Home cooks keep cling film, foil and paper towel in three places, and tear all three with wet hands. They need one wall dispenser for film, foil and paper towel that can be used with either hand, loaded without threading the sheet, and left with a tail ready for next time. It hangs beside brushed-steel appliances, in steam and grease, and is wiped with washing-up liquid. The buyer fixes it from the front with ordinary tools. Children will touch it, so no cutting edge may be within a finger's reach, even during loading. Surfaces that touch the sheets must suit food contact.

The roll sizes are those sold in shops and can't be changed.

| Need | Target or limit |
|---|---|
| Volume | 100,000 a year |
| Film and foil rolls | 290 to 305 mm long, up to 50 mm across |
| Towel rolls | 220 to 280 mm wide, up to 125 mm across, core bore 38 to 46 mm |
| Size, closed, without towel | At most 430 wide, 300 high, 110 mm deep |
| Mass, empty | At most 1.2 kg |
| Load on the case | 100 N downward |
| Pull on the towel roll | 40 N down or forward, 5 N sideways |
| Effort to open for loading | 5 to 15 N |
| Effort to cut a sheet | At most 5 N, in either direction |
| Finger safety | A 12 mm finger touches no cutting edge |
| Life | 10,000 cuts each of film and foil |
| Room temperature | 5 to 40 °C |
| Factory cost | At most €8 |

## Design

**Three rolls in a 430 mm width**

Two 305 mm rolls side by side need 610 mm. One behind the other, they need 100 mm of depth before any wall or cutter, and about 130 mm with them. So I stack the film bay over the foil bay, and hang the towel below.

The case is 380 wide, 160 high and 70 mm deep. The film roll sets the depth: resting against its front lugs, a 50 mm roll reaches 57.4 mm from the wall, and the cutter's rear face starts at 58.3 mm.

Rolls lie loose on the floors, so there is no spindle to fit. Lugs 10 mm high (film) and 6 mm (foil) hold them back, and ribs 310 mm apart keep them in line.

**Cutting without an exposed edge**

| Choice | Alternative | Why it loses |
|---|---|---|
| Small blade on a slider | Toothed strip across the front | 305 mm of teeth within reach |
| Slider on an opening flap | Slider on the case | The sheet must be threaded under it |
| Foil flap hinged at the bottom | Hinged at the top | Swung up 90°, its slider hits the film slider when the two are in line |
| Two towel arms | Loose rod through the core | The rod must be threaded at each change, and doesn't brake the roll |

The sheet is laid over a grooved rail and the flap is shut on it. A rubber lip pinches the sheet and holds the tail. The blade's tip runs 2.4 mm deep in the film groove and 2.7 mm in the foil groove, both 4 mm deep. Two edges sloped at 30° cut either way. A keel runs ahead of the tip under the sheet, so slack film can't duck below the edge, and the steel lies in a 2 mm throat between keel and holder.

The slider travels 2 × (183.8 − 21) = 325.6 mm. A sheet's edge lies at most 155 mm from the middle, and at the end of travel the keel's near end is at 157.8 mm, clear of it.

**A slider that doesn't jam**

The thumb may push the foil cap 51 mm below its slot. Guided only by its 20 mm neck, the slider would lock at a friction coefficient of 20 / (2 × 51) = 0.20, which plastic easily reaches. Two skids, 42 mm over both, therefore run in a channel about 11 mm below the slot's middle. The limit becomes 42 / (2 × 40) = 0.52. The runner is acetal, for low friction on ABS.

Its screw heads are sunk 1.3 mm. Unsunk, they would foul a full film roll.

**Flaps that hold themselves**

The film flap lifts 60° and the foil flap drops 90°, on long legs that pass either side of its rail. Domed noses on springy fingers drop into holes in the end walls. A finger 24.5 mm long and 2.8 mm thick bends 1.4 mm, a strain of 1.5 × 2.8 × 1.4 / 24.5² = 1.0 %, or 1.4 % when the flap's 0.6 mm of side play lets it bend 2.0 mm. Whether ABS stands that repeatedly is to be tested. A second pair of holes holds the film flap open.

**Steel face, plastic case**

A closed case in 0.8 mm steel, with one floor between the bays, has about 0.21 m² of sheet: 0.21 × 0.0008 × 7,700 = 1.3 kg, over the limit before cutters and arms. It would also need separate rails, hinges and catches, which add cost. Paint on plastic has no grain and wears under the sliders. I choose ABS mouldings clad in 0.4 mm stainless steel.

ABS grows about 70 millionths per degree more than steel: over 360 mm and 20 °C that is 0.5 mm, or 0.25 mm at each end. The skins get 0.4 mm there, and are clinched by tongues that can slide.

Four windows in the back save about 45 g of ABS.

**Towel arms for any roll**

Each arm hooks over a track under the case and locks at 5 mm steps. The arms' faces close to about 213 mm, and fully apart the hub tips stand 300 mm apart, so a 280 mm roll goes in. Hubs of 30 mm enter every core. The axis is 70 mm from the wall; a 125 mm roll needs 62.5, and the 138 mm roll drawn in the program 69.

A 40 N pull at the roll's middle puts 20 N on each arm. Forward, 20 N at 82 mm puts about 90 N on the hooks, or 15 MPa at the 1.6 mm root if the 16 mm long outer hook takes it all. Down and sideways loads together give about 10 MPa in the 4 mm leg. ABS yields near 40 MPa.

**Pieces and processes**

| Piece | Material | Process and what it asks |
|---|---|---|
| Body | ABS | Injection moulded front to back, a slide at each end; drafted walls |
| Film rail | ABS | Moulded apart: it hangs nearly 12 mm below the divider, and would trap the steel that forms the foil bay |
| Two flaps | ABS | Moulded with slides for eyes and catches; open backs |
| Two caps, two blade holders, badge | ABS | Moulded; cored bosses, drafted shells |
| Two arms | ABS | Moulded, left and right; slides for channel and trigger |
| Two runners | Acetal | Moulded; cored neck |
| Top and bottom skins, three strips | Stainless 430 | Punched in brushed coil, roll-formed; one section along the length |
| Two end facings | Stainless 430 | Blanked; symmetric, so one die serves both ends |
| Two sheet lips | Food-grade EPDM | Extruded, cut to length |
| Two blades | Stainless 420, 0.4 mm | Stamped, hardened, ground; 20° bevel for film, a stouter 30° for foil |

Bought: four 3 × 10 hinge pins, four 2.2 × 19 tapping screws, four 4 × 35 wall screws and four 6 × 30 plugs.

**Order of assembly**

1. Clinch the bottom skin to the body; bond the film rail and tape on the badge.
2. Clinch the steel to the flaps and tape in the lips.
3. Put each blade in its holder and bond the holder into its cap.
4. Pass the runners through the slots from behind and screw on the caps.
5. Click in the flaps, insert the pins from the ends, and tape the facings over them.
6. Slide on the arms and try both cutters both ways.

The user screws the case to the wall through the open bays.

**Check against the brief**

| Target | Verdict |
|---|---|
| 100,000 a year | Not shown yet: moulding, roll forming and stamping suit it, but cycle and assembly times must be worked out |
| Film and foil rolls | To be tested: a 50 mm roll passes the lugs with only tenths to spare |
| Towel rolls | Met: 213 to 300 mm, 30 mm hubs, 7.5 mm to the wall |
| Size | Met: 386 × 270 × 95 mm over tabs, arms and caps |
| Mass | Estimated at 950 g; to be weighed |
| 100 N on the case | To be tested in real walls; 25 N shear and about 27 N pull (100 × 70 / 131 / 2) per upper screw |
| Towel pull | To be tested: about 15 MPa in the hooks for a pull at the roll's middle, up to twice that for a pull at one end |
| Opening effort | Estimated at 7 to 10 N without friction; at a coefficient of 0.3 on the noses, the foil flap may need about 17 N, so its fingers must be thinner; to be tested |
| Cutting effort | To be tested |
| Finger safety | To be tested with a 12 mm probe, flaps open |
| 10,000 cuts | To be tested |
| 5 to 40 °C | Open for the steel: 0.25 mm needed, 0.4 given; the tolerance on such long mouldings must be checked against the 0.15 left |
| Steam, grease, washing-up liquid | To be tested on the catch fingers, which stay slightly bent: grease and detergent can crack strained ABS |
| Food contact | To be tested |
| €8 | Not costed, which must be done before release; served by ABS under thin steel, and by runners, holders and facings shared between places |

**Weak spots**

- A full foil roll has about 0.3 mm between its lugs and the screw pads behind it. Moulding tolerance can use that up, so this stays open: more room means lower lugs or a larger case.
- An arm pushed at its round end cocks on its track, so it must be pushed at its foot.
- The blade holder is bonded in, so a dull blade means a new cap assembly.
- An unseated blade doesn't cut, so the flap must be fully shut.

design.py (build123d, millimetres) builds the pieces and their assembly, and ends with product, the parts list, where each made piece names the folder of its shop programs. Its other words: bodies: what moves as one, the first standing still; joins: how the copies of a body hold; joints: a tree, each at 0 in the pose drawn; after: joints that move first; holds_by: the pair that keeps a setting, or hand, or load; stops: copies that meet at the end of a range; followers: pushed along until they touch; order: each copy with the way it comes from, and how far; show: about six seconds of the product at work; stands: false if it is held, hung or bolted down; mounted: what a wall, door or bench holds; set: formed after fitting; slack: loose by nature, but captive; prop: only held or worked on; bends: pressed aside as the other moves; limbs: a latch, tab or flap that bends as part of its piece; carries: the load of its use; yearly: how many are made in a year; spec: the ratings, loads, sizes and flows of such a product. Part 1 of 2:

FILE: design.py
"""Wall dispenser for cling film and foil, with two sliding cutters and a paper towel holder."""
from math import asin, cos, degrees, radians, sin, sqrt, tan
from types import SimpleNamespace

from build123d import *


# Case; y runs from the wall, z from the case's underside
WIDTH, HEIGHT, DEPTH, CORNER = 380, 160, 70, 34
LIFT = 217
WALL, FRONT_WALL, END_WALL, DRAFT, PLAY = 2.2, 2.5, 2.5, 0.5, 0.3
SHUT_OFF = 3  # draft of the openings in which the mould's halves shut on each other
SLOPE = tan(radians(DRAFT))
END, INSIDE = WIDTH / 2, WIDTH / 2 - END_WALL
ARC_Y = CORNER - DEPTH  # centres of the two front corners
SEAT_Y = FRONT_WALL - DEPTH  # finger tabs and film rail lie on the end walls here
BELLY_END, RIM_R, RAIL_R = 182, 0.6, 1.5
GROOVE_DEPTH, GROOVE_BACK, GROOVE_LEAD = 4, 6, 0.7  # a blade swings in aslant, over a chamfered lip
WINDOW_X, WINDOW_W, WINDOW_R = 75, 108, 18  # windows in the back
DIVIDER_Z, DIVIDER_T, ROOF_REACH, BELLY_RIB_T = 103, 3, 9, 2.4
LUG_W, LUG_T, LUG_R = 14, 3, 1.4  # lugs that keep the rolls back, as high as lets a roll of 50 pass
BAY_L, BAY_RIB_H = 310, 5  # between ribs that keep a roll of 290 to 305 within its cutter's reach
POCKET_Y, POCKET_Z, POCKET_LIP, STOP_Y, STOP_T = -42.5, 3, -47, -51, 3  # room and stop for the foil flap's legs
SCREW_D, SCREW_L, SCREW_HOLE, PLUG_D, PLUG_L = 4, 35, 4.5, 6, 30  # countersunk wood screws 4 x 35 in wall plugs 6 x 30
SCREW_X, PAD_D, PAD_Y = 142, 16, -3

# The two bays (edge: the flap's lower edge; rail: the rail's top; chin: the cap's; way: how the flap opens about x; lug: its y and
# height; blade: y and z of its peg)
FILM = SimpleNamespace(slot=136.5, edge=110, rail=109, groove=(96.5, 100.3), chin=90.5, slider_x=-132, window=(108, 153), way=-1,
                       floor=104, lug=(-51.5, 10), screw=131, pivot=(-20, 153), catch=116, swing=60, blade=(-75.6, 98.1), bevel=20)
FOIL = SimpleNamespace(slot=72, edge=43, top=90, rail=40, groove=(27.2, 30.6), chin=20.5, slider_x=115.5, window=(45, 96), way=1,
                       floor=40.2, lug=(-43.5, 6), screw=62, pivot=(-58.5, 15), catch=75, swing=90, blade=(-75.3, 29.1), bevel=30)
FILM.edges, FOIL.edges = [(FILM.edge, 1)], [(FOIL.edge, 1), (FOIL.top, -1)]  # each bar's free edge, and the way to the slot
RAIL_BOTTOM, LEDGE_T = FOIL.top + 0.5, 2  # film rail

# Flaps
SLOT_H, MARGIN, TAB_H, TAB_OUT = 6, 2.5, 14, 3  # margin: bare plastic beside a strip
FILM.tab, FOIL.tab = (FILM.edge, FILM.edge + TAB_H), (FOIL.top - TAB_H, FOIL.top)
SIDE_PLAY, LEG_PLAY = 0.6, 0.8  # at each end, since two mouldings so long can differ by 0.75
FLAP_END = INSIDE - SIDE_PLAY
BAR_DEPTH, RIB_T, GUIDE_DROP, CHEEK_X, LEG_TAIL = 9, 2.5, 16.3, 183.8, -51.5  # guide: the rib that carries the slider
BACKING_H, EAR_R, EAR_L = 8, 4, 14  # backing: the thicker wall along a bar's free edge
PIN_D, PIN_L, PIN_SEAT, PIN_EYE = 3, 10, 3.1, 3.2  # ISO 2338 pins, borne by the body on both sides of a flap's eye
FINGER_W, FINGER_ROOT, FINGER_TIP = 12, LEG_TAIL, -22.5  # springy catches
NOSE_Y, NOSE_R, NOSE_IN = -27, 3.5, 1.4  # a domed nose, and how deep it stands in its hole
CATCH_D, CATCH_PRESS, CATCH_BEND = 6, 0.25, 4  # the hole lies beyond the nose, so that the finger stays bent and draws the flap home
CATCH_DRAW = CATCH_D / 2 - sqrt(NOSE_R**2 - (NOSE_R - NOSE_IN + CATCH_PRESS) ** 2)

# Rubber lips that pinch the sheet on its rail while a flap is shut; y runs from the case's front, z from the rib that holds them
LIP_H, LIP_PRESS, LIP_WALL, LIP_KNEE, LIP_TIP, LIP_BACK = 8.7, 1, 2, 5.6, 5, 10.6
FILM.ribs = [FILM.slot - GUIDE_DROP - RIB_T / 2]
FOIL.ribs = [FOIL.slot - GUIDE_DROP - RIB_T / 2, FOIL.rail + LIP_H + RIB_T / 2, FOIL.top - BACKING_H]

# Steel cladding; it is clinched, and free to slide lengthwise as the plastic swells and shrinks
SKIN_L, BOTTOM_SKIN_TOP, RIM, REAR_R = 360, 23.5, 2.5, 4
TOP_SKIN_END, BOTTOM_SKIN_END = -29.5, -33
SKIN, TAPE, BEND_R, SKIN_PLAY = 0.4, 0.1, 0.8, 0.4  # play: at each end
SINK, FACING_INSET = SKIN + TAPE, RIM + 0.2
TOP_LEAN, BOTTOM_LEAN, STRIP_LEAN = 28, 22, 10  # where a skin runs out straight from the corner's arc
FOLD, FOLD_GROOVE, FOLD_BACK = 2.2, 1.2, 4  # a folded edge
TONGUES, TONGUE_PITCH, TONGUE_W = 4, 115, 11  # on each clinched edge
TONGUE_L, CLINCH, NOTCH, OVER = 2.2, 2.8, 0.8, SKIN + 0.05  # a tongue's length to its bend and beyond, and its notch in a rib

# Sliders; y runs from the case's front, z from the middle of the slot
CAP_W, CAP_DEPTH, CAP_LEAN, CAP_TOP, CAP_DRAFT = 28, 19, 8.5, 5.5, 3
CAP_CORNER, CAP_EDGE, PANEL_W, PANEL_R, PANEL_MARGIN, PANEL_LINE, PANEL_DEPTH = 3.5, 2.5, 19.5, 1.5, 3, 0.7, 0.5
CAP_WALL, CAP_RIB_T, BOSS_X, BOSS_D = 2, 1.2, 7, 4.6
BOSSES = [(-BOSS_X, 0), (BOSS_X, 0)]
CAP_RELIEF, CAP_LEAD, CAP_RAMP = 0.6, 1.2, 4  # over the rail the rim stands off, and leads the sheet in under it
CAP_SCREW_D, CAP_SCREW_L, PILOT_D, CLEAR_D = 2.2, 19, 1.8, 2.6  # pan-head tapping screws 2.2 x 19
HEAD_ROOM, HEAD_SINK = 4.6, 1.3  # counterbores keep their heads off a full roll
NECK_W, NECK_H, NECK_IN, NECK_WALL, SKID, SLIDE_PLAY = 20, 5.4, 1, 1.5, 3, 0.15  # play: a side
FOOT_W, FOOT_DROP, FOOT_T, FOOT_Y = 42, 18.4, 2.5, BAR_DEPTH + SLIDE_PLAY
HOLDER_W, HOLDER_T, HOLDER_BACK, HOLDER_FRONT, PEG_D, PEG_H = 22, 2, 5, 10, 4, 1.6
KEEL_W, KEEL_T, KEEL_Y, KEEL_NECK, KEEL_NOSE = 10, 1.1, (7, 8.4), 3.2, 1.5  # runs in the groove, under the sheet, and guards the edges
BLADE_R, BLADE_T, BLADE_TIP, BLADE_SLOPE = 8, 0.4, 2, 30
BLADE_PLAY, BLADE_ROOM = 0.1, 0.2  # on the peg, and to the pocket's walls
BLADE_HOLE, BLADE_APEX = PEG_D + 2 * BLADE_PLAY, BLADE_R + BLADE_TIP / 2 * tan(radians(BLADE_SLOPE))
BLADE_SIDE = [(BLADE_R, -BLADE_R), (BLADE_R, BLADE_APEX - BLADE_R * tan(radians(BLADE_SLOPE))), (BLADE_TIP / 2, BLADE_R)]
BLADE_POINTS = BLADE_SIDE + [(-x, y) for x, y in reversed(BLADE_SIDE)]
STROKE = CHEEK_X - FOOT_W / 2  # each way from the middle, until the runner meets a cheek
PIN_X = END - SINK - TAPE - PIN_L  # inner end of a hinge pin; a blind hole and the facing shut it in

# Tracks: a plain head that carries the arm, and a narrower rack under it, whose free end is a springy stop
TRACK_Y, TRACK_W, TRACK_X, TRACK_TOP, TRACK_BOTTOM = -21, 19, (49, 179), -2, -3.6
TEETH, TEETH_END, TOOTH_PITCH, TOOTH_H, TOOTH_RAMP, TOOTH_LAND = 17, 151, 5, 1.2, 2, 1
RACK_W, RACK_BOTTOM, HEAD_END, BARB_W, BARB_BEND = 11, TRACK_BOTTOM - TOOTH_H, 165, 15, 5
STEM, GUSSET_W, GUSSET_T, FIT = 3, 15, 2.5, 0.25
TOP_ARC, BOTTOM_ARC = HEIGHT + ARC_Y * SLOPE - CORNER, (TRACK_Y - ARC_Y) * SLOPE + CORNER

# Towel arms; x runs from an arm's outer face, y from the middle of the track
ARM_X, ARM_IN, ARM_OUT = 126, 15, 50  # as set, and the travel each way
ARM_W, ARM_T, SHOE_L, SHOE_BOTTOM = 28, 5, 56, -7.3
ARM_WALL, ARM_RIB_T, ARM_RIB_KNEE = 4, 2.4, -55
HUB, DISC_R, DISC_CROWN, THROAT_R, KNEE_R, SHIN_ANGLE = (-49, -85), 25, 0.6, 22, 35, 42
HUB_D, HUB_L = 30, 22  # for towel cores of 38 to 46 bore
HOOK_L, HOOK_GAP, HOOK_Z = (12, 16), 15.5, TRACK_TOP + 0.15  # inner and outer hooks over the track
CHANNEL_W, CHANNEL_FLOOR, LANE_W, LANE_FLOOR = TRACK_W + 2 * FIT, TRACK_BOTTOM - 0.15, RACK_W + 2 * FIT, RACK_BOTTOM - 0.2
PAWL_W, PAWL_ROOT, PAWL_TOOTH, PAWL_TIP, PAWL_BEND = 9.5, -25, -45, -50.5, 4.5
TIE_W = 2  # a bar beyond the pawl ties the shoe's sides
TRIGGER_L, TRIGGER_W, TRIGGER_T, TRIGGER_ANGLE, TRIGGER_RIBS, TRIGGER_PITCH = 9, 8, 2, 58, 6, 1.2
TRIGGER_ROOT = Location((PAWL_TIP + 2.5, SHOE_BOTTOM + 1.3), 180 + TRIGGER_ANGLE)
LEG_INSIDE = Plane((-ARM_T, 0, SHOE_BOTTOM), z_dir=(1, 0, SLOPE))
TOWEL_L, TOWEL_D, TOWEL_BORE, SHEET_DROP, SHEET_SWAY = 240, 138, 46, 124, 27

# Badge
BADGE_Y, BADGE_Z, BADGE_W, BADGE_H, BADGE_DEPTH, BADGE_ANGLE, BADGE_R = -63, 6.5, 58, 10, 14, 62, 5
BADGE_WALL, BADGE_PEG_X, BADGE_PEG_Z, BADGE_PEG_D, BADGE_PEG_L = 1.5, 15, 7.5, 2.5, 10
PEG_SLOT_W, PEG_SLOT_L, PEG_SLOT_ANGLE = 4, 7, degrees(asin((BOTTOM_ARC - BADGE_PEG_Z) / CORNER))


def band(u0, u1, v0, v1, mode=Mode.ADD):
    """A rectangle between two pairs of sizes."""
    (u0, u1), (v0, v1) = sorted((u0, u1)), sorted((v0, v1))
    return Polygon((u0, v0), (u1, v0), (u1, v1), (u0, v1), mode=mode)


def web(root, tip, at, thick, way=1, mode=Mode.ADD):
    """A wall in side view, from y = root to y = tip; draft thins it (way = 1) or thickens it (-1)."""
    half = thick / 2 - way * abs(tip - root) * SLOPE
    return Polygon((root, at - thick / 2), (tip, at - half), (tip, at + half), (root, at + thick / 2), mode=mode)


def leaning(x, way):
    """A drafted plane across the case, at x in front; toward the wall it leans in (way = 1) or out (-1)."""
    return Plane((x, -DEPTH, 0), z_dir=(1, way * SLOPE, 0))


def outline(inset=0):
    """The case in side view; the underside is crowned over the tracks, where the mould parts."""
    with BuildSketch() as sketch:
        Polygon((0, -TRACK_Y * SLOPE), (0, HEIGHT), (-DEPTH, HEIGHT - DEPTH * SLOPE), (-DEPTH, (DEPTH + TRACK_Y) * SLOPE), (TRACK_Y, 0))
        fillet(sketch.vertices().group_by(Axis.X)[0], CORNER)
        if inset:
            offset(amount=-inset, kind=Kind.INTERSECTION)
    return sketch.sketch


def facing_shape(inset):
    """An end facing or its recess, about the middle of the case's side."""
    with BuildSketch() as sketch:
        Rectangle(DEPTH - 2 * inset, HEIGHT - 2 * inset)
        fillet(sketch.vertices().group_by(Axis.X)[0], CORNER - inset)
        fillet(sketch.vertices().group_by(Axis.X)[-1], REAR_R - inset)
    return sketch.sketch


def tongue_room(y, z, height, depth, taper=DRAFT):
    """Room for a row of tongues, from y toward the wall: slots that narrow, or, with a negative taper, notches that widen."""
    with BuildPart() as room:
        with BuildSketch(Plane.XZ.offset(-y)), Locations((0, z)), GridLocations(TONGUE_PITCH, 0, TONGUES, 1):
            Rectangle(TONGUE_W + 4 * SKIN_PLAY, height)
        extrude(amount=-depth, taper=taper)
    return room.part


def fold_seat(y, z, way):
    """Right half of the groove and the slots for a skin's folded edge at y, z; the skin lies above it (way = 1) or below (-1)."""
    with BuildPart() as seat:
        with BuildSketch(Plane.YZ):
            band(y - 1, y + FOLD + PLAY, z - way * PLAY, z + way * (FOLD_GROOVE - PLAY))
        extrude(amount=SKIN_L / 2 + SKIN_PLAY)
        add(tongue_room(y - 1, z, FOLD_GROOVE + 0.2, FOLD_BACK + 2))
    return seat.part


def belly_hollow():
    """Right half of the ribbed room under the foil bay, open to the wall."""
    with BuildPart() as hollow:
        with BuildSketch(Plane.YZ) as section:
            under = FOIL.rail - WALL
            Polygon((0, WALL), (0, under - SEAT_Y * SLOPE), (SEAT_Y, under), (SEAT_Y, WALL - SEAT_Y * SLOPE))
            fillet(section.vertices().group_by(Axis.X)[0].sort_by(Axis.Y)[0], CORNER - FRONT_WALL)
            band(-DEPTH, GROOVE_BACK - DEPTH, 0, FOIL.groove[1] + 2, Mode.SUBTRACT)
        extrude(amount=END)
        with BuildSketch():
            outer, inner, step = END - SINK - 1.9, BELLY_END - WALL, POCKET_Y + WALL
            Polygon((0, 0), (outer, 0), (outer + step * SLOPE, step), (inner, step), (inner - (DEPTH + step) * SLOPE, -DEPTH), (0, -DEPTH))
            with Locations([((i + 0.5) * TONGUE_PITCH / 2, -DEPTH / 2) for i in range(TONGUES - 1)]):
                Trapezoid(BELLY_RIB_T, DEPTH, 90 - DRAFT, mode=Mode.SUBTRACT)
        extrude(amount=HEIGHT, mode=Mode.INTERSECT)
        with BuildSketch(Plane.XZ.offset(-FOIL.pivot[0] - EAR_R)):  # pad for the hinge pin
            band(PIN_X - 1.1, BELLY_END, FOIL.pivot[1] - PIN_D, FOIL.pivot[1] + PIN_D)
        extrude(amount=3 * EAR_R, taper=-DRAFT, mode=Mode.SUBTRACT)
    return hollow.part


def lug_channels():
    """The way of the steel that forms the back of the right-hand lugs."""
    with BuildPart() as channels:
        for bay in (FILM, FOIL):
            y, height = bay.lug
            with BuildSketch(Plane.XZ.offset(-y)), Locations((WINDOW_X, bay.floor)):
                band(-LUG_W / 2 - 0.5, LUG_W / 2 + 0.5, -WALL, height + 0.5)
            extrude(amount=y, taper=-SHUT_OFF)
    return channels.part


def catch_hole(bay, angle, way):
    """Where a flap's nose drops in at that angle; the hole draws it on, toward open (way = 1) or shut (-1)."""
    arm = Vector(NOSE_Y, bay.catch) - Vector(bay.pivot)
    return Vector(bay.pivot) + arm.rotate(Axis.Z, bay.way * (angle + way * degrees(CATCH_DRAW / arm.length)))


def sockets():
    """Holes from the right end: blind ones for the hinge pins, one that holds each flap shut, and one that holds the film flap open."""
    with BuildPart() as holes:
        with BuildSketch(Plane.YZ.offset(END)), Locations(FILM.pivot, FOIL.pivot):
            Circle(PIN_SEAT / 2)
        extrude(amount=PIN_X - TAPE - END)
        with BuildSketch(Plane.YZ.offset(END)), Locations(catch_hole(FOIL, 0, -1), catch_hole(FILM, 0, -1), catch_hole(FILM, FILM.swing, 1)):
            Circle(CATCH_D / 2)
        extrude(amount=-END_WALL - 1)
    return holes.part


def track():
    """The right-hand track."""
    middle, barb = Plane.XZ.offset(-TRACK_Y), ARM_X + ARM_OUT
    with BuildPart() as part:
        with BuildSketch(middle) as head:  # head, chamfered where the arm goes on, and the inner stop
            band(TRACK_X[0], HEAD_END, TRACK_BOTTOM, TRACK_TOP)
            chamfer(head.vertices().sort_by_distance((HEAD_END, TRACK_TOP))[0], 0.7)
            stop = ARM_X - ARM_IN - SHOE_L
            band(stop - 2, stop, TRACK_TOP, 1)
        extrude(amount=TRACK_W / 2, both=True, taper=DRAFT)
        with BuildSketch(middle):  # rack
            top = TRACK_BOTTOM + 0.2
            with Locations([(TEETH_END - (i + 1) * TOOTH_PITCH, 0) for i in range(TEETH)]):
                Polygon((0, top), (0, RACK_BOTTOM), (TOOTH_LAND, RACK_BOTTOM), (TOOTH_LAND + TOOTH_RAMP, top))
            band(TEETH_END, barb + 1, RACK_BOTTOM, top)
        extrude(amount=RACK_W / 2, both=True, taper=DRAFT)
        with BuildSketch(middle):  # barb: it snaps over the shoe's floor as the arm is put on, and then stops the arm
            Polygon((barb, top), (barb, RACK_BOTTOM), (barb + 1.5, RACK_BOTTOM), (TRACK_X[1], CHANNEL_FLOOR), (TRACK_X[1], top))
        extrude(amount=BARB_W / 2, both=True, taper=DRAFT)
        with BuildSketch(Plane.XY.offset(1)), Locations((0, TRACK_Y)):  # stem, with a gusset over every tooth
            band(TRACK_X[0] + 0.5, HEAD_END - 1.5, -STEM / 2, STEM / 2)
            with Locations([(x, 0) for x in range(stop + 6, HEAD_END, TOOTH_PITCH)]):
                for turn in (0, 180):
                    Trapezoid(GUSSET_T, GUSSET_W / 2, 89, rotation=turn, align=(Align.CENTER, Align.MIN))
        extrude(amount=TRACK_TOP - 1.5)
    return part.part


def make_body():
    """Origin: middle of the back's lower edge. The right half is drawn, then mirrored."""
    with BuildPart() as end_wall:
        with BuildSketch(Plane.YZ.offset(END)):
            add(outline())
            low, high = FOIL.tab[0] - 0.5, FILM.tab[1] + 0.5  # notch for the tabs and the film rail
            Polygon((SEAT_Y, low), (SEAT_Y, high), (-DEPTH - 1, high + 6), (-DEPTH - 1, low - 1), mode=Mode.SUBTRACT)
        extrude(amount=-2 * END_WALL)
        split(bisect_by=leaning(INSIDE, 1))
        inner, outer = end_wall.faces().sort_by(SortBy.AREA)[-2:].sort_by(Axis.X)
        notch = inner.edges().filter_by_position(Axis.Y, SEAT_Y - 0.1, SEAT_Y + 0.1)  # the catches ride over it
        fillet(outer.edges().filter_by(GeomType.CIRCLE) + notch, RIM_R)
    with BuildPart() as body:
        with BuildSketch(Plane.YZ) as section:  # roof, back, divider and belly with the foil rail
            with Locations(FILM.pivot):
                Circle(ROOF_REACH)
            band(FILM.pivot[0], 0, 0, HEIGHT)
            web(0, -DEPTH, HEIGHT, 2 * FRONT_WALL, mode=Mode.INTERSECT)
            band(-WALL, 0, 0, HEIGHT)
            web(0, SEAT_Y, DIVIDER_Z, DIVIDER_T)
            Polygon((0, 0), (0, FOIL.rail + DEPTH * SLOPE), (-DEPTH, FOIL.rail), (-DEPTH, 0))
            band(-DEPTH, GROOVE_DEPTH - DEPTH, *FOIL.groove, Mode.SUBTRACT)
            add(outline(), mode=Mode.INTERSECT)
            chamfer(section.vertices().sort_by_distance((-DEPTH, FOIL.groove[0]))[0], GROOVE_LEAD)
            fillet(section.vertices().sort_by_distance((-DEPTH, FOIL.rail))[0], RAIL_R)
            fillet(section.vertices().filter_by_position(Axis.X, -WALL - 0.1, -WALL + 0.1), WALL / 2)
        extrude(amount=INSIDE + 1)
        with BuildSketch(Plane.XZ.offset(DEPTH)):  # pocket for the foil flap's leg
            band(BELLY_END, END, POCKET_Z, FOIL.window[0])
        extrude(amount=-DEPTH - POCKET_Y, taper=DRAFT, mode=Mode.SUBTRACT)
        with BuildSketch(Plane.YZ.offset(BELLY_END + PLAY)):
            band(-DEPTH, POCKET_LIP, 0, POCKET_Z + 1)
        extrude(amount=END - BELLY_END, mode=Mode.SUBTRACT)
        with BuildSketch(Plane.YZ.offset(BELLY_END)):  # rib that stops the open flap
            web(POCKET_Y, STOP_Y, FOIL.pivot[1] + LEG_TAIL - FOIL.pivot[0] + STOP_T / 2, STOP_T)
        extrude(amount=INSIDE + 1 - BELLY_END)
        with BuildSketch(Plane.XZ.offset(WALL)):  # rib for the film flap's hinge pin
            band(PIN_X - 1.3, BELLY_END + 0.2, FILM.pivot[1] - EAR_R, HEIGHT - 1)
        extrude(amount=EAR_R - FILM.pivot[0] - WALL, taper=DRAFT)
        add(end_wall)
        add(belly_hollow(), mode=Mode.SUBTRACT)
        with BuildSketch(Plane.YZ.offset(END)), Locations((-DEPTH / 2, HEIGHT / 2)):
            add(facing_shape(RIM))
        extrude(amount=-SINK, mode=Mode.SUBTRACT)
        add(sockets(), mode=Mode.SUBTRACT)
        with BuildSketch(Plane.YZ):  # recess for the bottom skin
            band(-DEPTH, BOTTOM_SKIN_END + PLAY, -1, BOTTOM_SKIN_TOP)
            add(outline(SINK), mode=Mode.SUBTRACT)
        extrude(amount=SKIN_L / 2 + SKIN_PLAY, mode=Mode.SUBTRACT)
        add(fold_seat(GROOVE_BACK - FOLD_BACK - DEPTH, BOTTOM_SKIN_TOP, -1), mode=Mode.SUBTRACT)
        with BuildSketch(Plane.XZ.offset(-BADGE_Y)), Locations((BADGE_PEG_X, BADGE_PEG_Z)):
            Circle((BADGE_PEG_D + PLAY) / 2)
        extrude(amount=-BADGE_DEPTH - 1, taper=DRAFT, mode=Mode.SUBTRACT)
        for bay in (FILM, FOIL):
            with BuildSketch(Plane.XZ), Locations((WINDOW_X, sum(bay.window) / 2)):
                RectangleRounded(WINDOW_W, bay.window[1] - bay.window[0], WINDOW_R)
            extrude(amount=WALL, mode=Mode.SUBTRACT)
            y, height = bay.lug
            with BuildPart() as lug:
                with Locations((WINDOW_X, y, bay.floor - 1)):
                    Box(LUG_W, LUG_T, height + 1, align=(Align.CENTER, Align.MAX, Align.MIN))
                fillet(lug.edges().group_by(Axis.Z)[-1], LUG_R)
            with BuildSketch(Plane.XZ.offset(WALL)):
                band(BAY_L / 2, BAY_L / 2 + WALL, bay.floor - 0.5, bay.floor + BAY_RIB_H)
            extrude(amount=-y - WALL, taper=DRAFT)
            with BuildSketch(Plane.XZ.offset(WALL)), Locations((SCREW_X, bay.screw)):
                Circle(PAD_D / 2)
            extrude(amount=-PAD_Y - WALL)
            with Locations(Plane.XZ.offset(-PAD_Y)), Locations((SCREW_X, bay.screw)):
                CounterSinkHole(SCREW_HOLE / 2, SCREW_D, -PAD_Y, 90)
        add(lug_channels(), mode=Mode.SUBTRACT)
        add(track())
        mirror(about=Plane.YZ)
    return body.part

def make_film_rail():
    """The film is pinched on its top and cut in its groove. Origin: middle of the groove, on the face."""
    middle, groove = sum(FILM.groove) / 2, FILM.groove[1] - FILM.groove[0]
    with BuildPart() as rail:
        with BuildSketch(Plane.YZ) as section:
            band(0, FRONT_WALL, RAIL_BOTTOM - middle, FILM.rail - middle)
            chamfer(section.vertices().group_by(Axis.X)[-1].sort_by(Axis.Y)[0], 1.5)  # room for the foil roll to pass
        extrude(amount=END, both=True)
        fillet(rail.edges().group_by(Axis.Y)[0], RIM_R)
        with BuildSketch(Plane.XZ.offset(-FRONT_WALL)):  # ridge under the divider's edge, and ledge under the lip
            Rectangle(2 * BELLY_END + 4, 2 * (DIVIDER_Z - 1 - middle))
            band(-BELLY_END, BELLY_END, FILM.rail - LEDGE_T - middle, FILM.rail - middle)
        extrude(amount=FRONT_WALL - GROOVE_BACK, taper=DRAFT)
        with BuildSketch(Plane.XZ):
            Rectangle(2 * BELLY_END, groove)
        extrude(amount=-GROOVE_DEPTH, taper=DRAFT, mode=Mode.SUBTRACT)
        with BuildSketch(Plane.YZ), Locations((0, groove / 2)):  # lead on the upper lip
            Polygon((0, GROOVE_LEAD), (0, -GROOVE_LEAD), (2 * GROOVE_LEAD, -GROOVE_LEAD))
        extrude(amount=BELLY_END - 1, both=True, mode=Mode.SUBTRACT)
    return rail.part


def make_sheet_lip():
    """Its foot is taped under a rib of the flap. Its thin toe is drawn as it stands free; bent on the rail, it presses with about 3 N."""
    with BuildPart() as lip:
        with BuildSketch(Plane.YZ) as section:
            inner, low = LIP_BACK - LIP_WALL, -LIP_H - LIP_PRESS
            Polygon((LIP_TIP, 0), (LIP_BACK, 0), (LIP_BACK, -LIP_KNEE), (LIP_TIP, low), (LIP_TIP - 0.7, low + 1),
                    (inner, -LIP_KNEE), (inner, -LIP_WALL), (LIP_TIP, -LIP_WALL))
            fillet(section.vertices(), 0.4)
        extrude(amount=SKIN_L / 2, both=True)
    return lip.part


def on_flap(bay, plane):
    """A plane of the case as it lies on a flap, whose origin is the middle of its pivot axis."""
    return Plane(plane.origin - (0, *bay.pivot), plane.x_dir, plane.z_dir)


def cheek_face(y):
    """x of a flap's outer side."""
    return FLAP_END - (DEPTH + y) * SLOPE


def leg_gap():
    """The room between the foil flap's legs, which pass either side of the belly."""
    with BuildPart() as gap:
        with BuildSketch(on_flap(FOIL, Plane.XZ.offset(DEPTH))):
            band(-BELLY_END - LEG_PLAY, BELLY_END + LEG_PLAY, -1, FOIL.edge)
        extrude(amount=-DEPTH - LEG_TAIL - 1, taper=-DRAFT)
    return gap.part


def fold_seats(bay):
    return [fold_seat(-DEPTH - bay.pivot[0], z + way * MARGIN - bay.pivot[1], way) for z, way in bay.edges]


def clinch_notches(bay):
    """The tongues are clinched in these, behind the slot's lips and the film flap's rear edge, clear of the runner and the roof."""
    with BuildPart() as notches, Locations((0, -bay.pivot[0], -bay.pivot[1])):
        add(tongue_room(BAR_DEPTH - DEPTH - NOTCH, bay.slot, SLOT_H + 2 * (SINK + RIB_T + PLAY), 2 * NOTCH, -DRAFT))
        if bay is FILM:
            add(tongue_room(TOP_SKIN_END, HEIGHT, 4 * FRONT_WALL, ROOF_REACH, -SHUT_OFF))
    return notches.part


def flap(bay, reach, cheek, clad):
    """reach, cheek, clad: what the shell, its end plates and its steel cover in side view. The right half is drawn, then mirrored."""
    side, front = on_flap(bay, Plane.YZ), on_flap(bay, Plane.XZ.offset(DEPTH))
    back, gap = BAR_DEPTH - DEPTH, SLOT_H + 2 * SINK
    with BuildPart() as part:
        with BuildSketch(side.offset(CHEEK_X)) as plate:
            add(cheek & outline(1))
            band(FINGER_ROOT - 1, FINGER_TIP, bay.catch - FINGER_W / 2, bay.catch + FINGER_W / 2)  # finger of the catch
            fillet(plate.vertices().sort_by_distance((FINGER_ROOT, bay.catch))[:2], 0.7)
        extrude(amount=INSIDE - CHEEK_X)
        split(bisect_by=on_flap(bay, leaning(CHEEK_X, -1)))
        with BuildSketch(side):  # shell with the slot's lips and the ribs
            web(-DEPTH, back, bay.slot, gap + 2 * RIB_T)
            web(-DEPTH, back + 1, bay.slot, gap, -1, Mode.SUBTRACT)
            for z in bay.ribs:
                web(-DEPTH, back, z, RIB_T)
            for z, way in bay.edges:
                band(-DEPTH, FOLD_BACK - DEPTH, z + way * 0.5, z + way * BACKING_H)
            add(outline(1), mode=Mode.INTERSECT)
            add((outline() - outline(FRONT_WALL)) & reach)
        extrude(amount=INSIDE)
        split(bisect_by=on_flap(bay, leaning(FLAP_END, 1)), keep=Keep.BOTTOM)
        with BuildSketch(side) as recess:  # guide slot and the recess for the steel
            add(clad - outline(SINK))
            web(-DEPTH, back + 1, bay.slot, gap, -1)
            fillet(recess.vertices().sort_by_distance((-DEPTH, bay.slot))[:2], 0.5)
        extrude(amount=SKIN_L / 2 + SKIN_PLAY, mode=Mode.SUBTRACT)
        add(fold_seats(bay), mode=Mode.SUBTRACT)
        add(clinch_notches(bay), mode=Mode.SUBTRACT)
        if bay is FOIL:
            add(leg_gap(), mode=Mode.SUBTRACT)
        with BuildSketch(front) as tab:
            band(CHEEK_X, END + TAB_OUT, *bay.tab)
            fillet(tab.vertices().group_by(Axis.X)[-1], 2)
        extrude(amount=-FRONT_WALL)
        with BuildSketch(Plane.YZ.offset(CHEEK_X)):  # eye for the hinge pin
            Circle(PIN_EYE / 2)
        extrude(amount=END - CHEEK_X, mode=Mode.SUBTRACT)
        tip = cheek_face(NOSE_Y) + SIDE_PLAY + NOSE_IN
        with Locations(side.offset(tip)), Locations((NOSE_Y, bay.catch)):  # the finger's nose
            Sphere(NOSE_R, 20, 90, align=(Align.CENTER, Align.CENTER, Align.MAX))
        mirror(about=Plane.YZ)
    return part.part


def make_film_flap():
    under = HEIGHT - FRONT_WALL - (FILM.pivot[0] - ROOF_REACH) * SLOPE - FILM.pivot[1]
    angle = 180 + FILM.swing - degrees(asin(under / ROOF_REACH) - asin(EAR_R / ROOF_REACH))  # open, the ears meet the roof
    with BuildSketch() as reach:
        band(-DEPTH, FILM.pivot[0], FILM.edge, HEIGHT)
        with Locations(FILM.pivot):
            Circle(ROOF_REACH + 0.5, mode=Mode.SUBTRACT)
    with BuildSketch() as ear:
        with Locations(FILM.pivot):
            Polygon((0, 0), Vector(EAR_L, 0).rotate(Axis.Z, angle), (0, -EAR_L))
        offset(amount=EAR_R)
    with BuildSketch() as cheek:
        add(reach)
        band(FINGER_ROOT, 0, 0, FILM.catch + FINGER_W / 2 + 1.5, Mode.SUBTRACT)
        add(ear)
    with BuildSketch() as clad:
        band(-DEPTH - 5, TOP_SKIN_END, FILM.edge + MARGIN, HEIGHT + 1)
    return flap(FILM, reach.sketch, cheek.sketch, clad.sketch)


def make_foil_flap():
    with BuildSketch() as reach:
        band(-DEPTH, LEG_TAIL, 0, FOIL.top)
    with BuildSketch() as clad:
        band(-DEPTH - 5, LEG_TAIL, FOIL.edge + MARGIN, FOIL.top - MARGIN)
    return flap(FOIL, reach.sketch, reach.sketch, clad.sketch)


def on_tangent(angle, z):
    """The point at height z on the corner's tangent that touches it so many degrees above the front."""
    return (z * sin(radians(angle)) - CORNER) / cos(radians(angle)), z


def knee(a, b):
    """Where the corner's tangents at two angles cross."""
    return tuple(Vector(-CORNER / cos(radians(b - a) / 2), 0).rotate(Axis.Z, -(a + b) / 2))[:2]


def curved_section(z, angle, flange, end):
    start = on_tangent(angle, z)
    return [(flange - ARC_Y, z), start, knee(angle, 90 - DRAFT), (end - ARC_Y, CORNER + (end - ARC_Y) * SLOPE)], [BEND_R, CORNER]


def flat_section(height):
    return [(FOLD_CLINCH, -height), (0, -height), (0, 0), (SLOT_CLINCH, 0)], [BEND_R, BEND_R]


# Outer face of each skin in side view, from the bend of one row of tongues to the other's: corner points and their radii.
FOLD_CLINCH, SLOT_CLINCH = FOLD_BACK + OVER, BAR_DEPTH - NOTCH + OVER
TOP_SKIN = curved_section(FILM.slot + SLOT_H / 2 - TOP_ARC, TOP_LEAN, SLOT_CLINCH - DEPTH, TOP_SKIN_END + OVER)
BOTTOM_SKIN = curved_section(BOTTOM_ARC - BOTTOM_SKIN_TOP, BOTTOM_LEAN, GROOVE_BACK + OVER - DEPTH, BOTTOM_SKIN_END)
FOIL_STRIP = flat_section(FOIL.slot - SLOT_H / 2 - FOIL.edge - MARGIN)
NARROW_STRIP = flat_section(FOIL.top - MARGIN - FOIL.slot - SLOT_H / 2)
STRIP_LOW, STRIP_HIGH = FILM.edge + MARGIN - TOP_ARC, FILM.slot - SLOT_H / 2 - TOP_ARC
FILM_STRIP = ([(FOLD_CLINCH - CORNER, STRIP_LOW), (-CORNER, STRIP_LOW), knee(0, STRIP_LEAN),
               on_tangent(STRIP_LEAN, STRIP_HIGH), (SLOT_CLINCH - CORNER, STRIP_HIGH)], [BEND_R, CORNER, BEND_R])


def skin(section, rows=2, tongue=TONGUE_L, tip=CLINCH):
    """A length of that section with a row of tongues on one edge or both; their tips are clinched inward, unless tip is 0."""
    points, radii = section
    ends = [(*points[0], 1), (*points[-1], -1)][:rows]
    if tip:
        first, *last = [(y, z + way * tip) for y, z, way in ends]
        points, radii = [first, *points, *last], [BEND_R, *radii, BEND_R][:len(radii) + rows]
    with BuildPart() as part:
        with BuildSketch(Plane.YZ):
            with BuildLine():
                FilletPolyline(points, radius=radii)
                offset(amount=SKIN, side=Side.RIGHT)
            make_face()
        extrude(amount=SKIN_L / 2, both=True)
        for y, z, way in ends:
            with BuildSketch(Plane.XY.offset(z - way * SKIN)), Locations((0, y)):
                Rectangle(SKIN_L, 2 * tongue)
                with GridLocations(TONGUE_PITCH, 0, TONGUES, 1):
                    Rectangle(TONGUE_W, 2 * tongue, mode=Mode.SUBTRACT)
            extrude(amount=way * (SKIN + CLINCH), mode=Mode.SUBTRACT)
    return part.part


def make_top_skin():
    return skin(TOP_SKIN)


def make_film_strip():
    return skin(FILM_STRIP)


def make_foil_strip():
    return skin(FOIL_STRIP)


def make_narrow_strip():
    return skin(NARROW_STRIP)


def peg_slots():
    with BuildPart() as slots:
        with BuildSketch(Plane.XZ.rotated((-PEG_SLOT_ANGLE, 0, 0))), GridLocations(2 * BADGE_PEG_X, 0, 2, 1):
            SlotOverall(PEG_SLOT_L, PEG_SLOT_W, rotation=90)
        extrude(amount=CORNER + 1)
    return slots.part


def make_bottom_skin():
    """Drawn upside down, about the corner's centre."""
    with BuildPart() as part:
        add(skin(BOTTOM_SKIN, rows=1))
        add(peg_slots(), mode=Mode.SUBTRACT)
    return part.part


def make_end_facing():
    with BuildPart() as facing:
        with BuildSketch():
            add(facing_shape(FACING_INSET))
        extrude(amount=SKIN)
    return facing.part


def badge_form(inset=0):
    with BuildPart() as form:
        with BuildSketch(Plane.XZ.offset(-inset)) as face:
            Trapezoid(BADGE_W, BADGE_H, BADGE_ANGLE, rotation=180)
            fillet(face.vertices().group_by(Axis.Y)[0], BADGE_R)
            fillet(face.vertices().group_by(Axis.Y)[-1], 0.5)
            if inset:
                offset(amount=-inset)
        extrude(amount=inset - BADGE_DEPTH, taper=-DRAFT)
    return form.part


def badge_seat():
    """The case's lower corner, with the glue line, as the badge finds it."""
    return Solid.make_cylinder(CORNER + TAPE, 2 * BADGE_W, Plane((-BADGE_W, ARC_Y - BADGE_Y, BOTTOM_ARC - BADGE_Z), z_dir=(1, 0, 0)))


def make_badge():
    """Origin: middle of its face."""
    with BuildPart() as badge:
        add(badge_form())
        add(badge_form(BADGE_WALL), mode=Mode.SUBTRACT)
        add(badge_seat(), mode=Mode.SUBTRACT)
        with BuildSketch(Plane.XZ.offset(-1)), Locations((0, BADGE_PEG_Z - BADGE_Z)), GridLocations(2 * BADGE_PEG_X, 0, 2, 1):
            Circle(BADGE_PEG_D / 2)
        extrude(amount=-BADGE_PEG_L, taper=DRAFT)
    return badge.part


def cap_form(bay, inset=0):
    """A cap's outer body, or the same so far inside it; it reaches 4 behind the case's front."""
    bottom = bay.chin - bay.slot
    height, flare = CAP_TOP - bottom, 4 * tan(radians(CAP_DRAFT)) - inset
    radius = height**2 / (2 * CAP_LEAN)
    with BuildPart() as form:
        with BuildSketch(Plane.XZ.offset(-4)), Locations((0, bottom + height / 2)):
            RectangleRounded(CAP_W + 2 * flare, height + 2 * flare, CAP_CORNER + 1 + flare)
        extrude(amount=CAP_DEPTH + 5, taper=CAP_DRAFT)
        with BuildSketch(Plane.YZ), Locations((radius - CAP_DEPTH, bottom)):
            Circle(radius - inset)
        extrude(amount=CAP_W, both=True, mode=Mode.INTERSECT)
        fillet(form.faces().sort_by(Axis.Y)[0].edges(), CAP_EDGE - inset)
    return form.part


def cap_seat(bay):
    """The flap with running play, and the rail with room for the sheet, as the cap's rim finds them."""
    with BuildPart() as seat:
        with BuildSketch(Plane.YZ) as side:
            top = (TOP_ARC + CORNER + SLIDE_PLAY - bay.slot) if bay is FILM else HEIGHT
            band(-SLIDE_PLAY, DEPTH, -HEIGHT, top)
            fillet(side.vertices().group_by(Axis.X)[0].sort_by(Axis.Y)[-1], CORNER + SLIDE_PLAY)
        extrude(amount=2 * CAP_W, both=True)
        with BuildSketch(Plane.XY.offset(bay.edge - bay.slot)):
            side, lead = CAP_W / 2 + 0.5, -CAP_RELIEF - CAP_LEAD
            Polygon((0, 0), (0, -CAP_RELIEF), (side - CAP_RAMP, -CAP_RELIEF), (side, lead), (2 * CAP_W, lead), (2 * CAP_W, 0))
            mirror(about=Plane.YZ)
        extrude(amount=-CAP_W * 2)
    return seat.part


def cap(bay):
    """Origin: on the case's front, in the middle of the slot."""
    bottom, blade, peg = bay.chin - bay.slot, bay.blade[1] - bay.slot, -DEPTH - bay.blade[0]
    holder, shelf = blade + bay.way * (HOLDER_T + BLADE_PLAY), blade - bay.way * (BLADE_T + BLADE_PLAY)
    with BuildPart() as ribs:  # ribs, screw bosses and a shelf that keeps the blade on its holder
        with BuildSketch(Plane.XZ.offset(NECK_IN)):
            with Locations(BOSSES):
                band(-CAP_RIB_T / 2, CAP_RIB_T / 2, bottom, CAP_TOP)
                Circle(BOSS_D / 2)
            band(-CAP_W / 2, CAP_W / 2, shelf, shelf - bay.way * CAP_RIB_T)
        extrude(amount=CAP_DEPTH, taper=-DRAFT)
        with BuildSketch(Plane.XZ.offset(NECK_IN)), Locations(BOSSES):
            Circle(PILOT_D / 2)
        extrude(amount=CAP_DEPTH, taper=DRAFT, mode=Mode.SUBTRACT)
        with BuildSketch(Plane.XZ.offset(peg + HOLDER_FRONT)):  # slot for the blade holder
            band(-CAP_W / 2, CAP_W / 2, holder, shelf)
        extrude(amount=-CAP_DEPTH, taper=-DRAFT, mode=Mode.SUBTRACT)
        with BuildSketch(Plane.XZ.offset(peg + PEG_D / 2 + PLAY)):  # notch for its peg
            band(-PEG_D / 2 - 0.2, PEG_D / 2 + 0.2, holder, shelf - bay.way * 2 * CAP_RIB_T)
        extrude(amount=-CAP_DEPTH, taper=-DRAFT, mode=Mode.SUBTRACT)
    with BuildPart() as part:
        add(cap_form(bay))
        add(cap_form(bay, CAP_WALL) - ribs.part, mode=Mode.SUBTRACT)
        add(cap_seat(bay), mode=Mode.SUBTRACT)
        with BuildPart(mode=Mode.SUBTRACT):  # line round the panel
            with BuildSketch(Plane.XZ.offset(CAP_DEPTH / 4)), Locations((0, (bottom + CAP_TOP) / 2)):
                height = CAP_TOP - bottom - 2 * PANEL_MARGIN
                RectangleRounded(PANEL_W, height, PANEL_R)
                RectangleRounded(PANEL_W - 2 * PANEL_LINE, height - 2 * PANEL_LINE, PANEL_R - PANEL_LINE, mode=Mode.SUBTRACT)
            extrude(amount=CAP_DEPTH)
            add(cap_form(bay, PANEL_DEPTH), mode=Mode.SUBTRACT)
    return part.part


def make_film_cap():
    return cap(FILM)


def make_foil_cap():
    return cap(FOIL)


def runner_hollow():
    """The two counterbored screw holes, and a core between them."""
    back = Plane.XZ.offset(-FOOT_Y - FOOT_T)
    with BuildPart() as hollow:
        with BuildSketch(back):
            RectangleRounded(2 * BOSS_X - HEAD_ROOM - 2 * NECK_WALL, NECK_H - 2 * NECK_WALL, 0.5)
            with Locations(BOSSES):
                Circle(CLEAR_D / 2)
        extrude(amount=FOOT_Y + FOOT_T + NECK_IN, taper=DRAFT)
        with BuildSketch(back), Locations(BOSSES):
            Circle(HEAD_ROOM / 2)
        extrude(amount=HEAD_SINK, taper=DRAFT)
    return hollow.part


def make_runner():
    """Its foot lies behind the bars and its neck carries the cap; two skids far apart run between the lower bar's ribs, near the blade."""
    with BuildPart() as runner:
        with BuildSketch(Plane.XZ.offset(-FOOT_Y)) as foot:
            band(-FOOT_W / 2, FOOT_W / 2, -FOOT_DROP, SLOT_H / 2 + SINK + RIB_T)
            fillet(foot.vertices(), 2)
        extrude(amount=-FOOT_T)
        top = -SLOT_H / 2 - SINK - RIB_T
        with BuildSketch(Plane.XZ.offset(-FOOT_Y)), Locations((0, (top - GUIDE_DROP) / 2)), GridLocations(FOOT_W - SKID, 0, 2, 1):
            RectangleRounded(SKID, GUIDE_DROP + top - 0.2, 1)
        extrude(amount=SKID)
        with BuildSketch(Plane.XZ.offset(-FOOT_Y)):
            RectangleRounded(NECK_W, NECK_H, 1)
        extrude(amount=FOOT_Y + NECK_IN, taper=DRAFT)
        add(runner_hollow(), mode=Mode.SUBTRACT)
    return runner.part


def make_blade_holder():
    """The sheet runs into the throat between its plate and its keel, where it can't duck under the edge and no finger goes.
    Origin: on the peg, at the blade's flat side."""
    with BuildPart() as holder:
        with BuildSketch(Plane.XY.offset(-HOLDER_T)) as plate:
            band(-HOLDER_W / 2, HOLDER_W / 2, -HOLDER_FRONT, HOLDER_BACK)
            fillet(plate.vertices(), 2)
        extrude(amount=HOLDER_T + BLADE_T + BLADE_PLAY)
        with BuildSketch():
            Rectangle(2 * (BLADE_R + BLADE_ROOM), 2 * (BLADE_R + BLADE_ROOM))
        extrude(amount=PEG_H, mode=Mode.SUBTRACT)
        with BuildSketch():
            Circle(PEG_D / 2)
        extrude(amount=PEG_H)
        with BuildSketch() as keel:
            inner, outer = KEEL_Y
            half = KEEL_W / 2
            side = [(KEEL_NECK, HOLDER_BACK - 1), (KEEL_NECK / 2, inner), (half - KEEL_NOSE, inner), (half, outer - KEEL_T), (half, outer)]
            Polygon(side + [(-x, y) for x, y in reversed(side)])
            fillet(keel.vertices().filter_by_position(Axis.Y, inner, outer), 0.3)
        extrude(amount=-KEEL_T)
    return holder.part


def blade(bay):
    """Two sloping edges, so that it cuts both ways; its tip lies on the keel."""
    with BuildPart() as part:
        with BuildSketch() as blank:
            Polygon(BLADE_POINTS)
            fillet(blank.vertices().group_by(Axis.Y)[0], 1)
            Circle(BLADE_HOLE / 2, mode=Mode.SUBTRACT)
        extrude(amount=BLADE_T)
        for way in (-1, 1):
            bevel = Vector(0, 0, 1).rotate(Axis.X, -bay.bevel).rotate(Axis.Z, way * BLADE_SLOPE)
            split(bisect_by=Plane((0, BLADE_APEX, 0), z_dir=bevel), keep=Keep.BOTTOM)
    return part.part


def make_film_blade():
    return blade(FILM)


def make_foil_blade():
    """Foil would soon dull a keen edge, so its bevel is stouter."""
    return blade(FOIL)


def leg_outline(inset=0):
    half, gap = ARM_W / 2, -HUB[0] - ARM_W / 2 - THROAT_R
    over = degrees(asin(gap / (THROAT_R + DISC_R)))
    with BuildSketch() as sketch:
        with BuildLine():
            edge = Line((-half, -FIT), (-half, HUB[1] + sqrt((THROAT_R + DISC_R) ** 2 - gap**2)))
            throat = JernArc(edge @ 1, edge % 1, THROAT_R, -90 - over)
            disc = JernArc(throat @ 1, throat % 1, DISC_R, 180 + over + SHIN_ANGLE)
            heel = disc @ 1
            FilletPolyline(heel, (half, heel.Y + (half - heel.X) * tan(radians(SHIN_ANGLE))), (half, -FIT), radius=KNEE_R)
            Line((half, -FIT), edge @ 0)
        make_face()
        if inset:
            offset(amount=-inset)
    return sketch.sketch


def pawl_slit():
    """The slit round three sides of the pawl."""
    with BuildPart() as slit:
        with BuildSketch(Plane.XY.offset(LANE_FLOOR)) as plan:
            band(TIE_W - SHOE_L, PAWL_ROOT, -LANE_W / 2, LANE_W / 2)
            band(PAWL_TIP, PAWL_ROOT, -PAWL_W / 2, PAWL_W / 2, Mode.SUBTRACT)
            fillet(plan.vertices(), 0.45)
        extrude(amount=SHOE_BOTTOM - LANE_FLOOR)
    return slit.part

def make_right_arm():
    """Origin: on its outer face, at the case's underside, in the middle of the track."""
    with BuildPart() as arm:
        with BuildSketch(Plane.YZ.offset(-ARM_T)):
            add(leg_outline())
        extrude(amount=ARM_T, taper=DRAFT)
        split(bisect_by=LEG_INSIDE)
        fillet(arm.faces().sort_by(Axis.X)[-1].edges().sort_by(Axis.Z)[:-1], 0.8)
        with BuildSketch(Plane.YZ.offset(-ARM_T)):  # hollow inner side with a rib
            add(leg_outline(ARM_WALL))
            band(-ARM_W, ARM_W, SHOE_BOTTOM, 0, Mode.SUBTRACT)
            band(-TRIGGER_W / 2, TRIGGER_W / 2, SHOE_BOTTOM - TRIGGER_L, 0, Mode.SUBTRACT)  # land behind the trigger
            with BuildLine():
                FilletPolyline((0, 0), (0, ARM_RIB_KNEE), HUB, radius=KNEE_R - ARM_W / 2)
            trace(line_width=ARM_RIB_T, mode=Mode.SUBTRACT)
            with Locations(HUB):
                Circle(HUB_D / 2 - 1)
        extrude(amount=ARM_T - ARM_WALL, mode=Mode.SUBTRACT)
        with BuildSketch(Plane.XY.offset(HUB[1])), Locations((-ARM_WALL, HUB[0])):
            r, lean = HUB_D / 2, 2 * HUB_L * SLOPE
            Polygon((0, r), (1 - HUB_L, r - lean), (-HUB_L, r - lean - 0.6), (-HUB_L, r - WALL + lean), (0, r - WALL))
        revolve(axis=Axis((0, *HUB), (1, 0, 0)))
        with BuildSketch(Plane.XY.offset(HUB[1])):  # crown of the round end
            with BuildLine():
                crown = TangentArc((DISC_CROWN, HUB[0]), (0, HUB[0] + DISC_R - 2), tangent=(0, 1))
                Polyline(crown @ 1, (0, HUB[0]), crown @ 0)
            make_face()
        revolve(axis=Axis((0, *HUB), (1, 0, 0)))
        with BuildSketch(Plane.YZ.offset(-ARM_T)):  # shoe
            band(-ARM_W / 2, ARM_W / 2, SHOE_BOTTOM, 1)
        extrude(amount=ARM_T - SHOE_L, taper=DRAFT)
        split(bisect_by=Plane.XY.offset(-FIT), keep=Keep.BOTTOM)
        with BuildSketch(Plane.XY.offset(CHANNEL_FLOOR)):  # channel, open upward between the hooks
            band(-SHOE_L - 1, 1, -HOOK_GAP / 2, HOOK_GAP / 2)
            band(HOOK_L[0] - SHOE_L, -HOOK_L[1], -CHANNEL_W / 2, CHANNEL_W / 2)
        extrude(amount=-CHANNEL_FLOOR, taper=-DRAFT, mode=Mode.SUBTRACT)
        for x, way in ((-HOOK_L[1] - 0.5, 1), (HOOK_L[0] + 0.5 - SHOE_L, -1)):
            with BuildSketch(Plane.YZ.offset(x)) as room:
                band(-CHANNEL_W / 2, CHANNEL_W / 2, CHANNEL_FLOOR, HOOK_Z)
                fillet(room.vertices().group_by(Axis.Y)[-1], 0.4)
            extrude(amount=way * (max(HOOK_L) + 1), taper=-DRAFT, mode=Mode.SUBTRACT)
        with BuildSketch(Plane.XY.offset(LANE_FLOOR)):  # lane for the rack
            band(-SHOE_L - 1, 1, -LANE_W / 2, LANE_W / 2)
        extrude(amount=-LANE_FLOOR, mode=Mode.SUBTRACT)
        add(pawl_slit(), mode=Mode.SUBTRACT)
        with BuildSketch(Plane.XZ), Locations((PAWL_TOOTH - 0.1, RACK_BOTTOM)):  # the pawl's tooth
            Polygon((0, -2 * FIT), (0, TOOTH_H), (-1.5, TOOTH_H), (-4.2, -2 * FIT))
        extrude(amount=PAWL_W / 2, both=True)
        with BuildPart():  # ribbed trigger
            with BuildSketch(Plane.XZ), Locations(TRIGGER_ROOT):
                band(0, TRIGGER_L, -TRIGGER_T / 2, TRIGGER_T / 2)
                with Locations([(TRIGGER_L - 1 - i * TRIGGER_PITCH, -TRIGGER_T / 2) for i in range(TRIGGER_RIBS)]):
                    Polygon((-0.45, 0), (0.45, 0), (0, -0.25))
            extrude(amount=PAWL_W / 2, both=True)
            with BuildSketch(Plane.YZ), Locations((0, SHOE_BOTTOM - 4)):
                Trapezoid(TRIGGER_W, 12, 89, rotation=180)
            extrude(amount=-2 * SHOE_L, mode=Mode.INTERSECT)
    return arm.part


def make_left_arm():
    return make_right_arm().mirror(Plane.YZ)


def make_towel_roll():
    with BuildPart() as roll:
        with BuildSketch(Plane.YZ):
            Circle(TOWEL_D / 2)
            with BuildLine():
                TangentArc((0.4 - TOWEL_D / 2, 0), (SHEET_SWAY - TOWEL_D / 2, -SHEET_DROP), tangent=(0, -1))
            trace(line_width=0.6)
            Circle(TOWEL_BORE / 2, mode=Mode.SUBTRACT)
        extrude(amount=TOWEL_L / 2, both=True)
    return roll.part


def make_cap_screw():
    with BuildPart() as screw:
        with BuildSketch(Plane.XZ):
            r = CAP_SCREW_D / 2
            Polygon((0, 1.8), (1.4, 1.8), (2.1, 1), (2.1, 0), (r, 0), (r, 1.8 - CAP_SCREW_L), (0.2, -CAP_SCREW_L), (0, -CAP_SCREW_L))
        revolve(axis=Axis.Z)
    return screw.part


def make_hinge_pin():
    with BuildPart() as pin:
        Cylinder(PIN_D / 2, PIN_L, align=(Align.CENTER, Align.CENTER, Align.MIN))
        chamfer(pin.edges().filter_by(GeomType.CIRCLE), 0.3)
    return pin.part


def make_wall_screw():
    with BuildPart() as screw:
        with BuildSketch(Plane.XZ):
            r = SCREW_D / 2
            Polygon((0, 0), (2 * r, 0), (r, -r), (r, 4.8 - SCREW_L), (0.15, -SCREW_L), (0, -SCREW_L))
        revolve(axis=Axis.Z)
    return screw.part


def make_wall_plug():
    with BuildPart() as plug:
        with BuildSketch():
            Circle(PLUG_D / 2)
            Circle(SCREW_D / 2 - 0.5, mode=Mode.SUBTRACT)
        extrude(amount=-PLUG_L)
    return plug.part


def at(x=0, y=0, z=0):
    """A point of the case, as it hangs on the wall."""
    return [x, y, z + LIFT]


def slider_at(bay):
    return at(bay.slider_x, -DEPTH, bay.slot)


def blade_place(bay):
    """The keel lies on the side away from which the blade swings in."""
    return Location(at(bay.slider_x, *bay.blade), (0, 0 if bay is FILM else 180, 0))


TOWEL_AT = at(0, TRACK_Y + HUB[0], HUB[1] - (TOWEL_BORE - HUB_D) / 2)

if __name__ == "__main__":
    facing, lip, runner, holder = make_end_facing(), make_sheet_lip(), make_runner(), make_blade_holder()
    pin, cap_screw, screw, plug = make_hinge_pin(), make_cap_screw(), make_wall_screw(), make_wall_plug()
    fixings = [(x, bay.screw) for bay in (FILM, FOIL) for x in (-SCREW_X, SCREW_X)]
    assembly = Compound(children=[
        Location(at()) * make_body(),  # Body-1
        Location(at(0, -DEPTH, sum(FILM.groove) / 2)) * make_film_rail(),  # Film rail-1
        Location(at(SKIN - END, -DEPTH / 2, HEIGHT / 2), (0, -90, 90)) * facing,  # End facing-1
        Location(at(END - SKIN, -DEPTH / 2, HEIGHT / 2), (0, 90, 90)) * facing,  # End facing-2
        Location(at(0, ARC_Y, BOTTOM_ARC), (0, 180, 0)) * make_bottom_skin(),  # Bottom skin-1
        Location(at(0, BADGE_Y, BADGE_Z)) * make_badge(),  # Badge-1
        Location(at(0, *FILM.pivot)) * make_film_flap(),  # Film flap-1
        Location(at(0, ARC_Y, TOP_ARC)) * make_top_skin(),  # Top skin-1
        Location(at(0, ARC_Y, TOP_ARC)) * make_film_strip(),  # Film strip-1
        Location(at(0, *FOIL.pivot)) * make_foil_flap(),  # Foil flap-1
        Location(at(0, -DEPTH, FOIL.slot - SLOT_H / 2)) * make_foil_strip(),  # Foil strip-1
        Location(at(0, -DEPTH, FOIL.slot + SLOT_H / 2), (0, 180, 0)) * make_narrow_strip(),  # Narrow strip-1
        *[Location(at(0, -DEPTH, bay.rail + LIP_H)) * lip for bay in (FILM, FOIL)],  # Sheet lip
        *[Location(at(way * PIN_X, *bay.pivot), (0, way * 90, 0)) * pin for way in (-1, 1) for bay in (FILM, FOIL)],  # Hinge pin
        Location(slider_at(FILM)) * make_film_cap(),  # Film cap-1
        Location(slider_at(FOIL)) * make_foil_cap(),  # Foil cap-1
        *[Location(slider_at(bay)) * runner for bay in (FILM, FOIL)],  # Runner
        *[blade_place(bay) * holder for bay in (FILM, FOIL)],  # Blade holder
        blade_place(FILM) * make_film_blade(),  # Film blade-1
        blade_place(FOIL) * make_foil_blade(),  # Foil blade-1
        *[Location(at(bay.slider_x + x, FOOT_Y + FOOT_T - HEAD_SINK - DEPTH, bay.slot), (-90, 0, 0)) * cap_screw for bay in (FILM, FOIL) for x, _ in BOSSES],  # Cap screw
        Location(at(-ARM_X, TRACK_Y)) * make_left_arm(),  # Left arm-1
        Location(at(ARM_X, TRACK_Y)) * make_right_arm(),  # Right arm-1
        Location(TOWEL_AT) * make_towel_roll(),  # Towel roll-1
        *[Location(at(x, PAD_Y, z), (90, 0, 0)) * screw for x, z in fixings],  # Wall screw
        *[Location(at(x, 0, z), (90, 0, 0)) * plug for x, z in fixings],  # Wall plug
    ])


def catch(name, bay, way):
    """A flap's finger, which bends inward about its root."""
    x, z, half = way * (CHEEK_X + FLAP_END) / 2, bay.catch - bay.pivot[1], FINGER_W / 2 + 0.5
    return {"name": f"{name.lower()} catch {'right' if way > 0 else 'left'}", "of": f"{name} flap-1",
            "at": at(x, FINGER_ROOT, bay.catch), "axis": [0, 0, way], "range": [0, CATCH_BEND],
            "box": [[x - half, FINGER_ROOT - bay.pivot[0], z - half], [x + half, FINGER_TIP - bay.pivot[0] + 0.5, z + half]]}


def pawl(name, way):
    """An arm's tongue, which its trigger bends down."""
    ends, half = sorted([way * PAWL_ROOT, way * (TIE_W + 0.2 - SHOE_L)]), PAWL_W / 2 + 0.5
    return {"name": f"{name.lower()} pawl", "of": f"{name} arm-1",
            "at": at(way * (ARM_X + PAWL_ROOT), TRACK_Y, (SHOE_BOTTOM + LANE_FLOOR) / 2), "axis": [0, -way, 0], "range": [0, PAWL_BEND],
            "box": [[ends[0], -half, SHOE_BOTTOM - TRIGGER_L], [ends[1], half, TRACK_TOP]]}


def barb(name, way):
    """The free end of a rack, which the arm's shoe bends up as it is put on."""
    ends, half = sorted([way * HEAD_END, way * (TRACK_X[1] + 0.5)]), BARB_W / 2 + 0.5
    return {"name": f"{name.lower()} barb", "of": "Body-1",
            "at": at(way * HEAD_END, TRACK_Y, RACK_BOTTOM + TOOTH_H / 2), "axis": [0, -way, 0], "range": [0, BARB_BEND],
            "box": [[ends[0], TRACK_Y - half, RACK_BOTTOM - 0.5], [ends[1], TRACK_Y + half, TRACK_TOP]]}


BAYS, SIDES = (("Film", FILM), ("Foil", FOIL)), (("Left", -1), ("Right", 1))
CATCHES = [catch(name, bay, way) for name, bay in BAYS for way in (-1, 1)]
SCREWS, PLUGS, CAP_SCREWS, PINS = ([f"{name}-{i}" for i in (1, 2, 3, 4)] for name in ("Wall screw", "Wall plug", "Cap screw", "Hinge pin"))
HAND, TEAR = 40, 5  # newtons: a hand's full force, and the sideways pull as a towel is torn off
LEFT, RIGHT, FRONT, BEHIND, BELOW, ABOVE = [-1, 0, 0], [1, 0, 0], [0, -1, 0], [0, 1, 0], [0, 0, -1], [0, 0, 1]
GREY, STEEL = "#4b4e53 plastic", "stainless steel"
product = {
    "name": "Wall dispenser for film, foil and paper towel",
    "yearly": 100000,
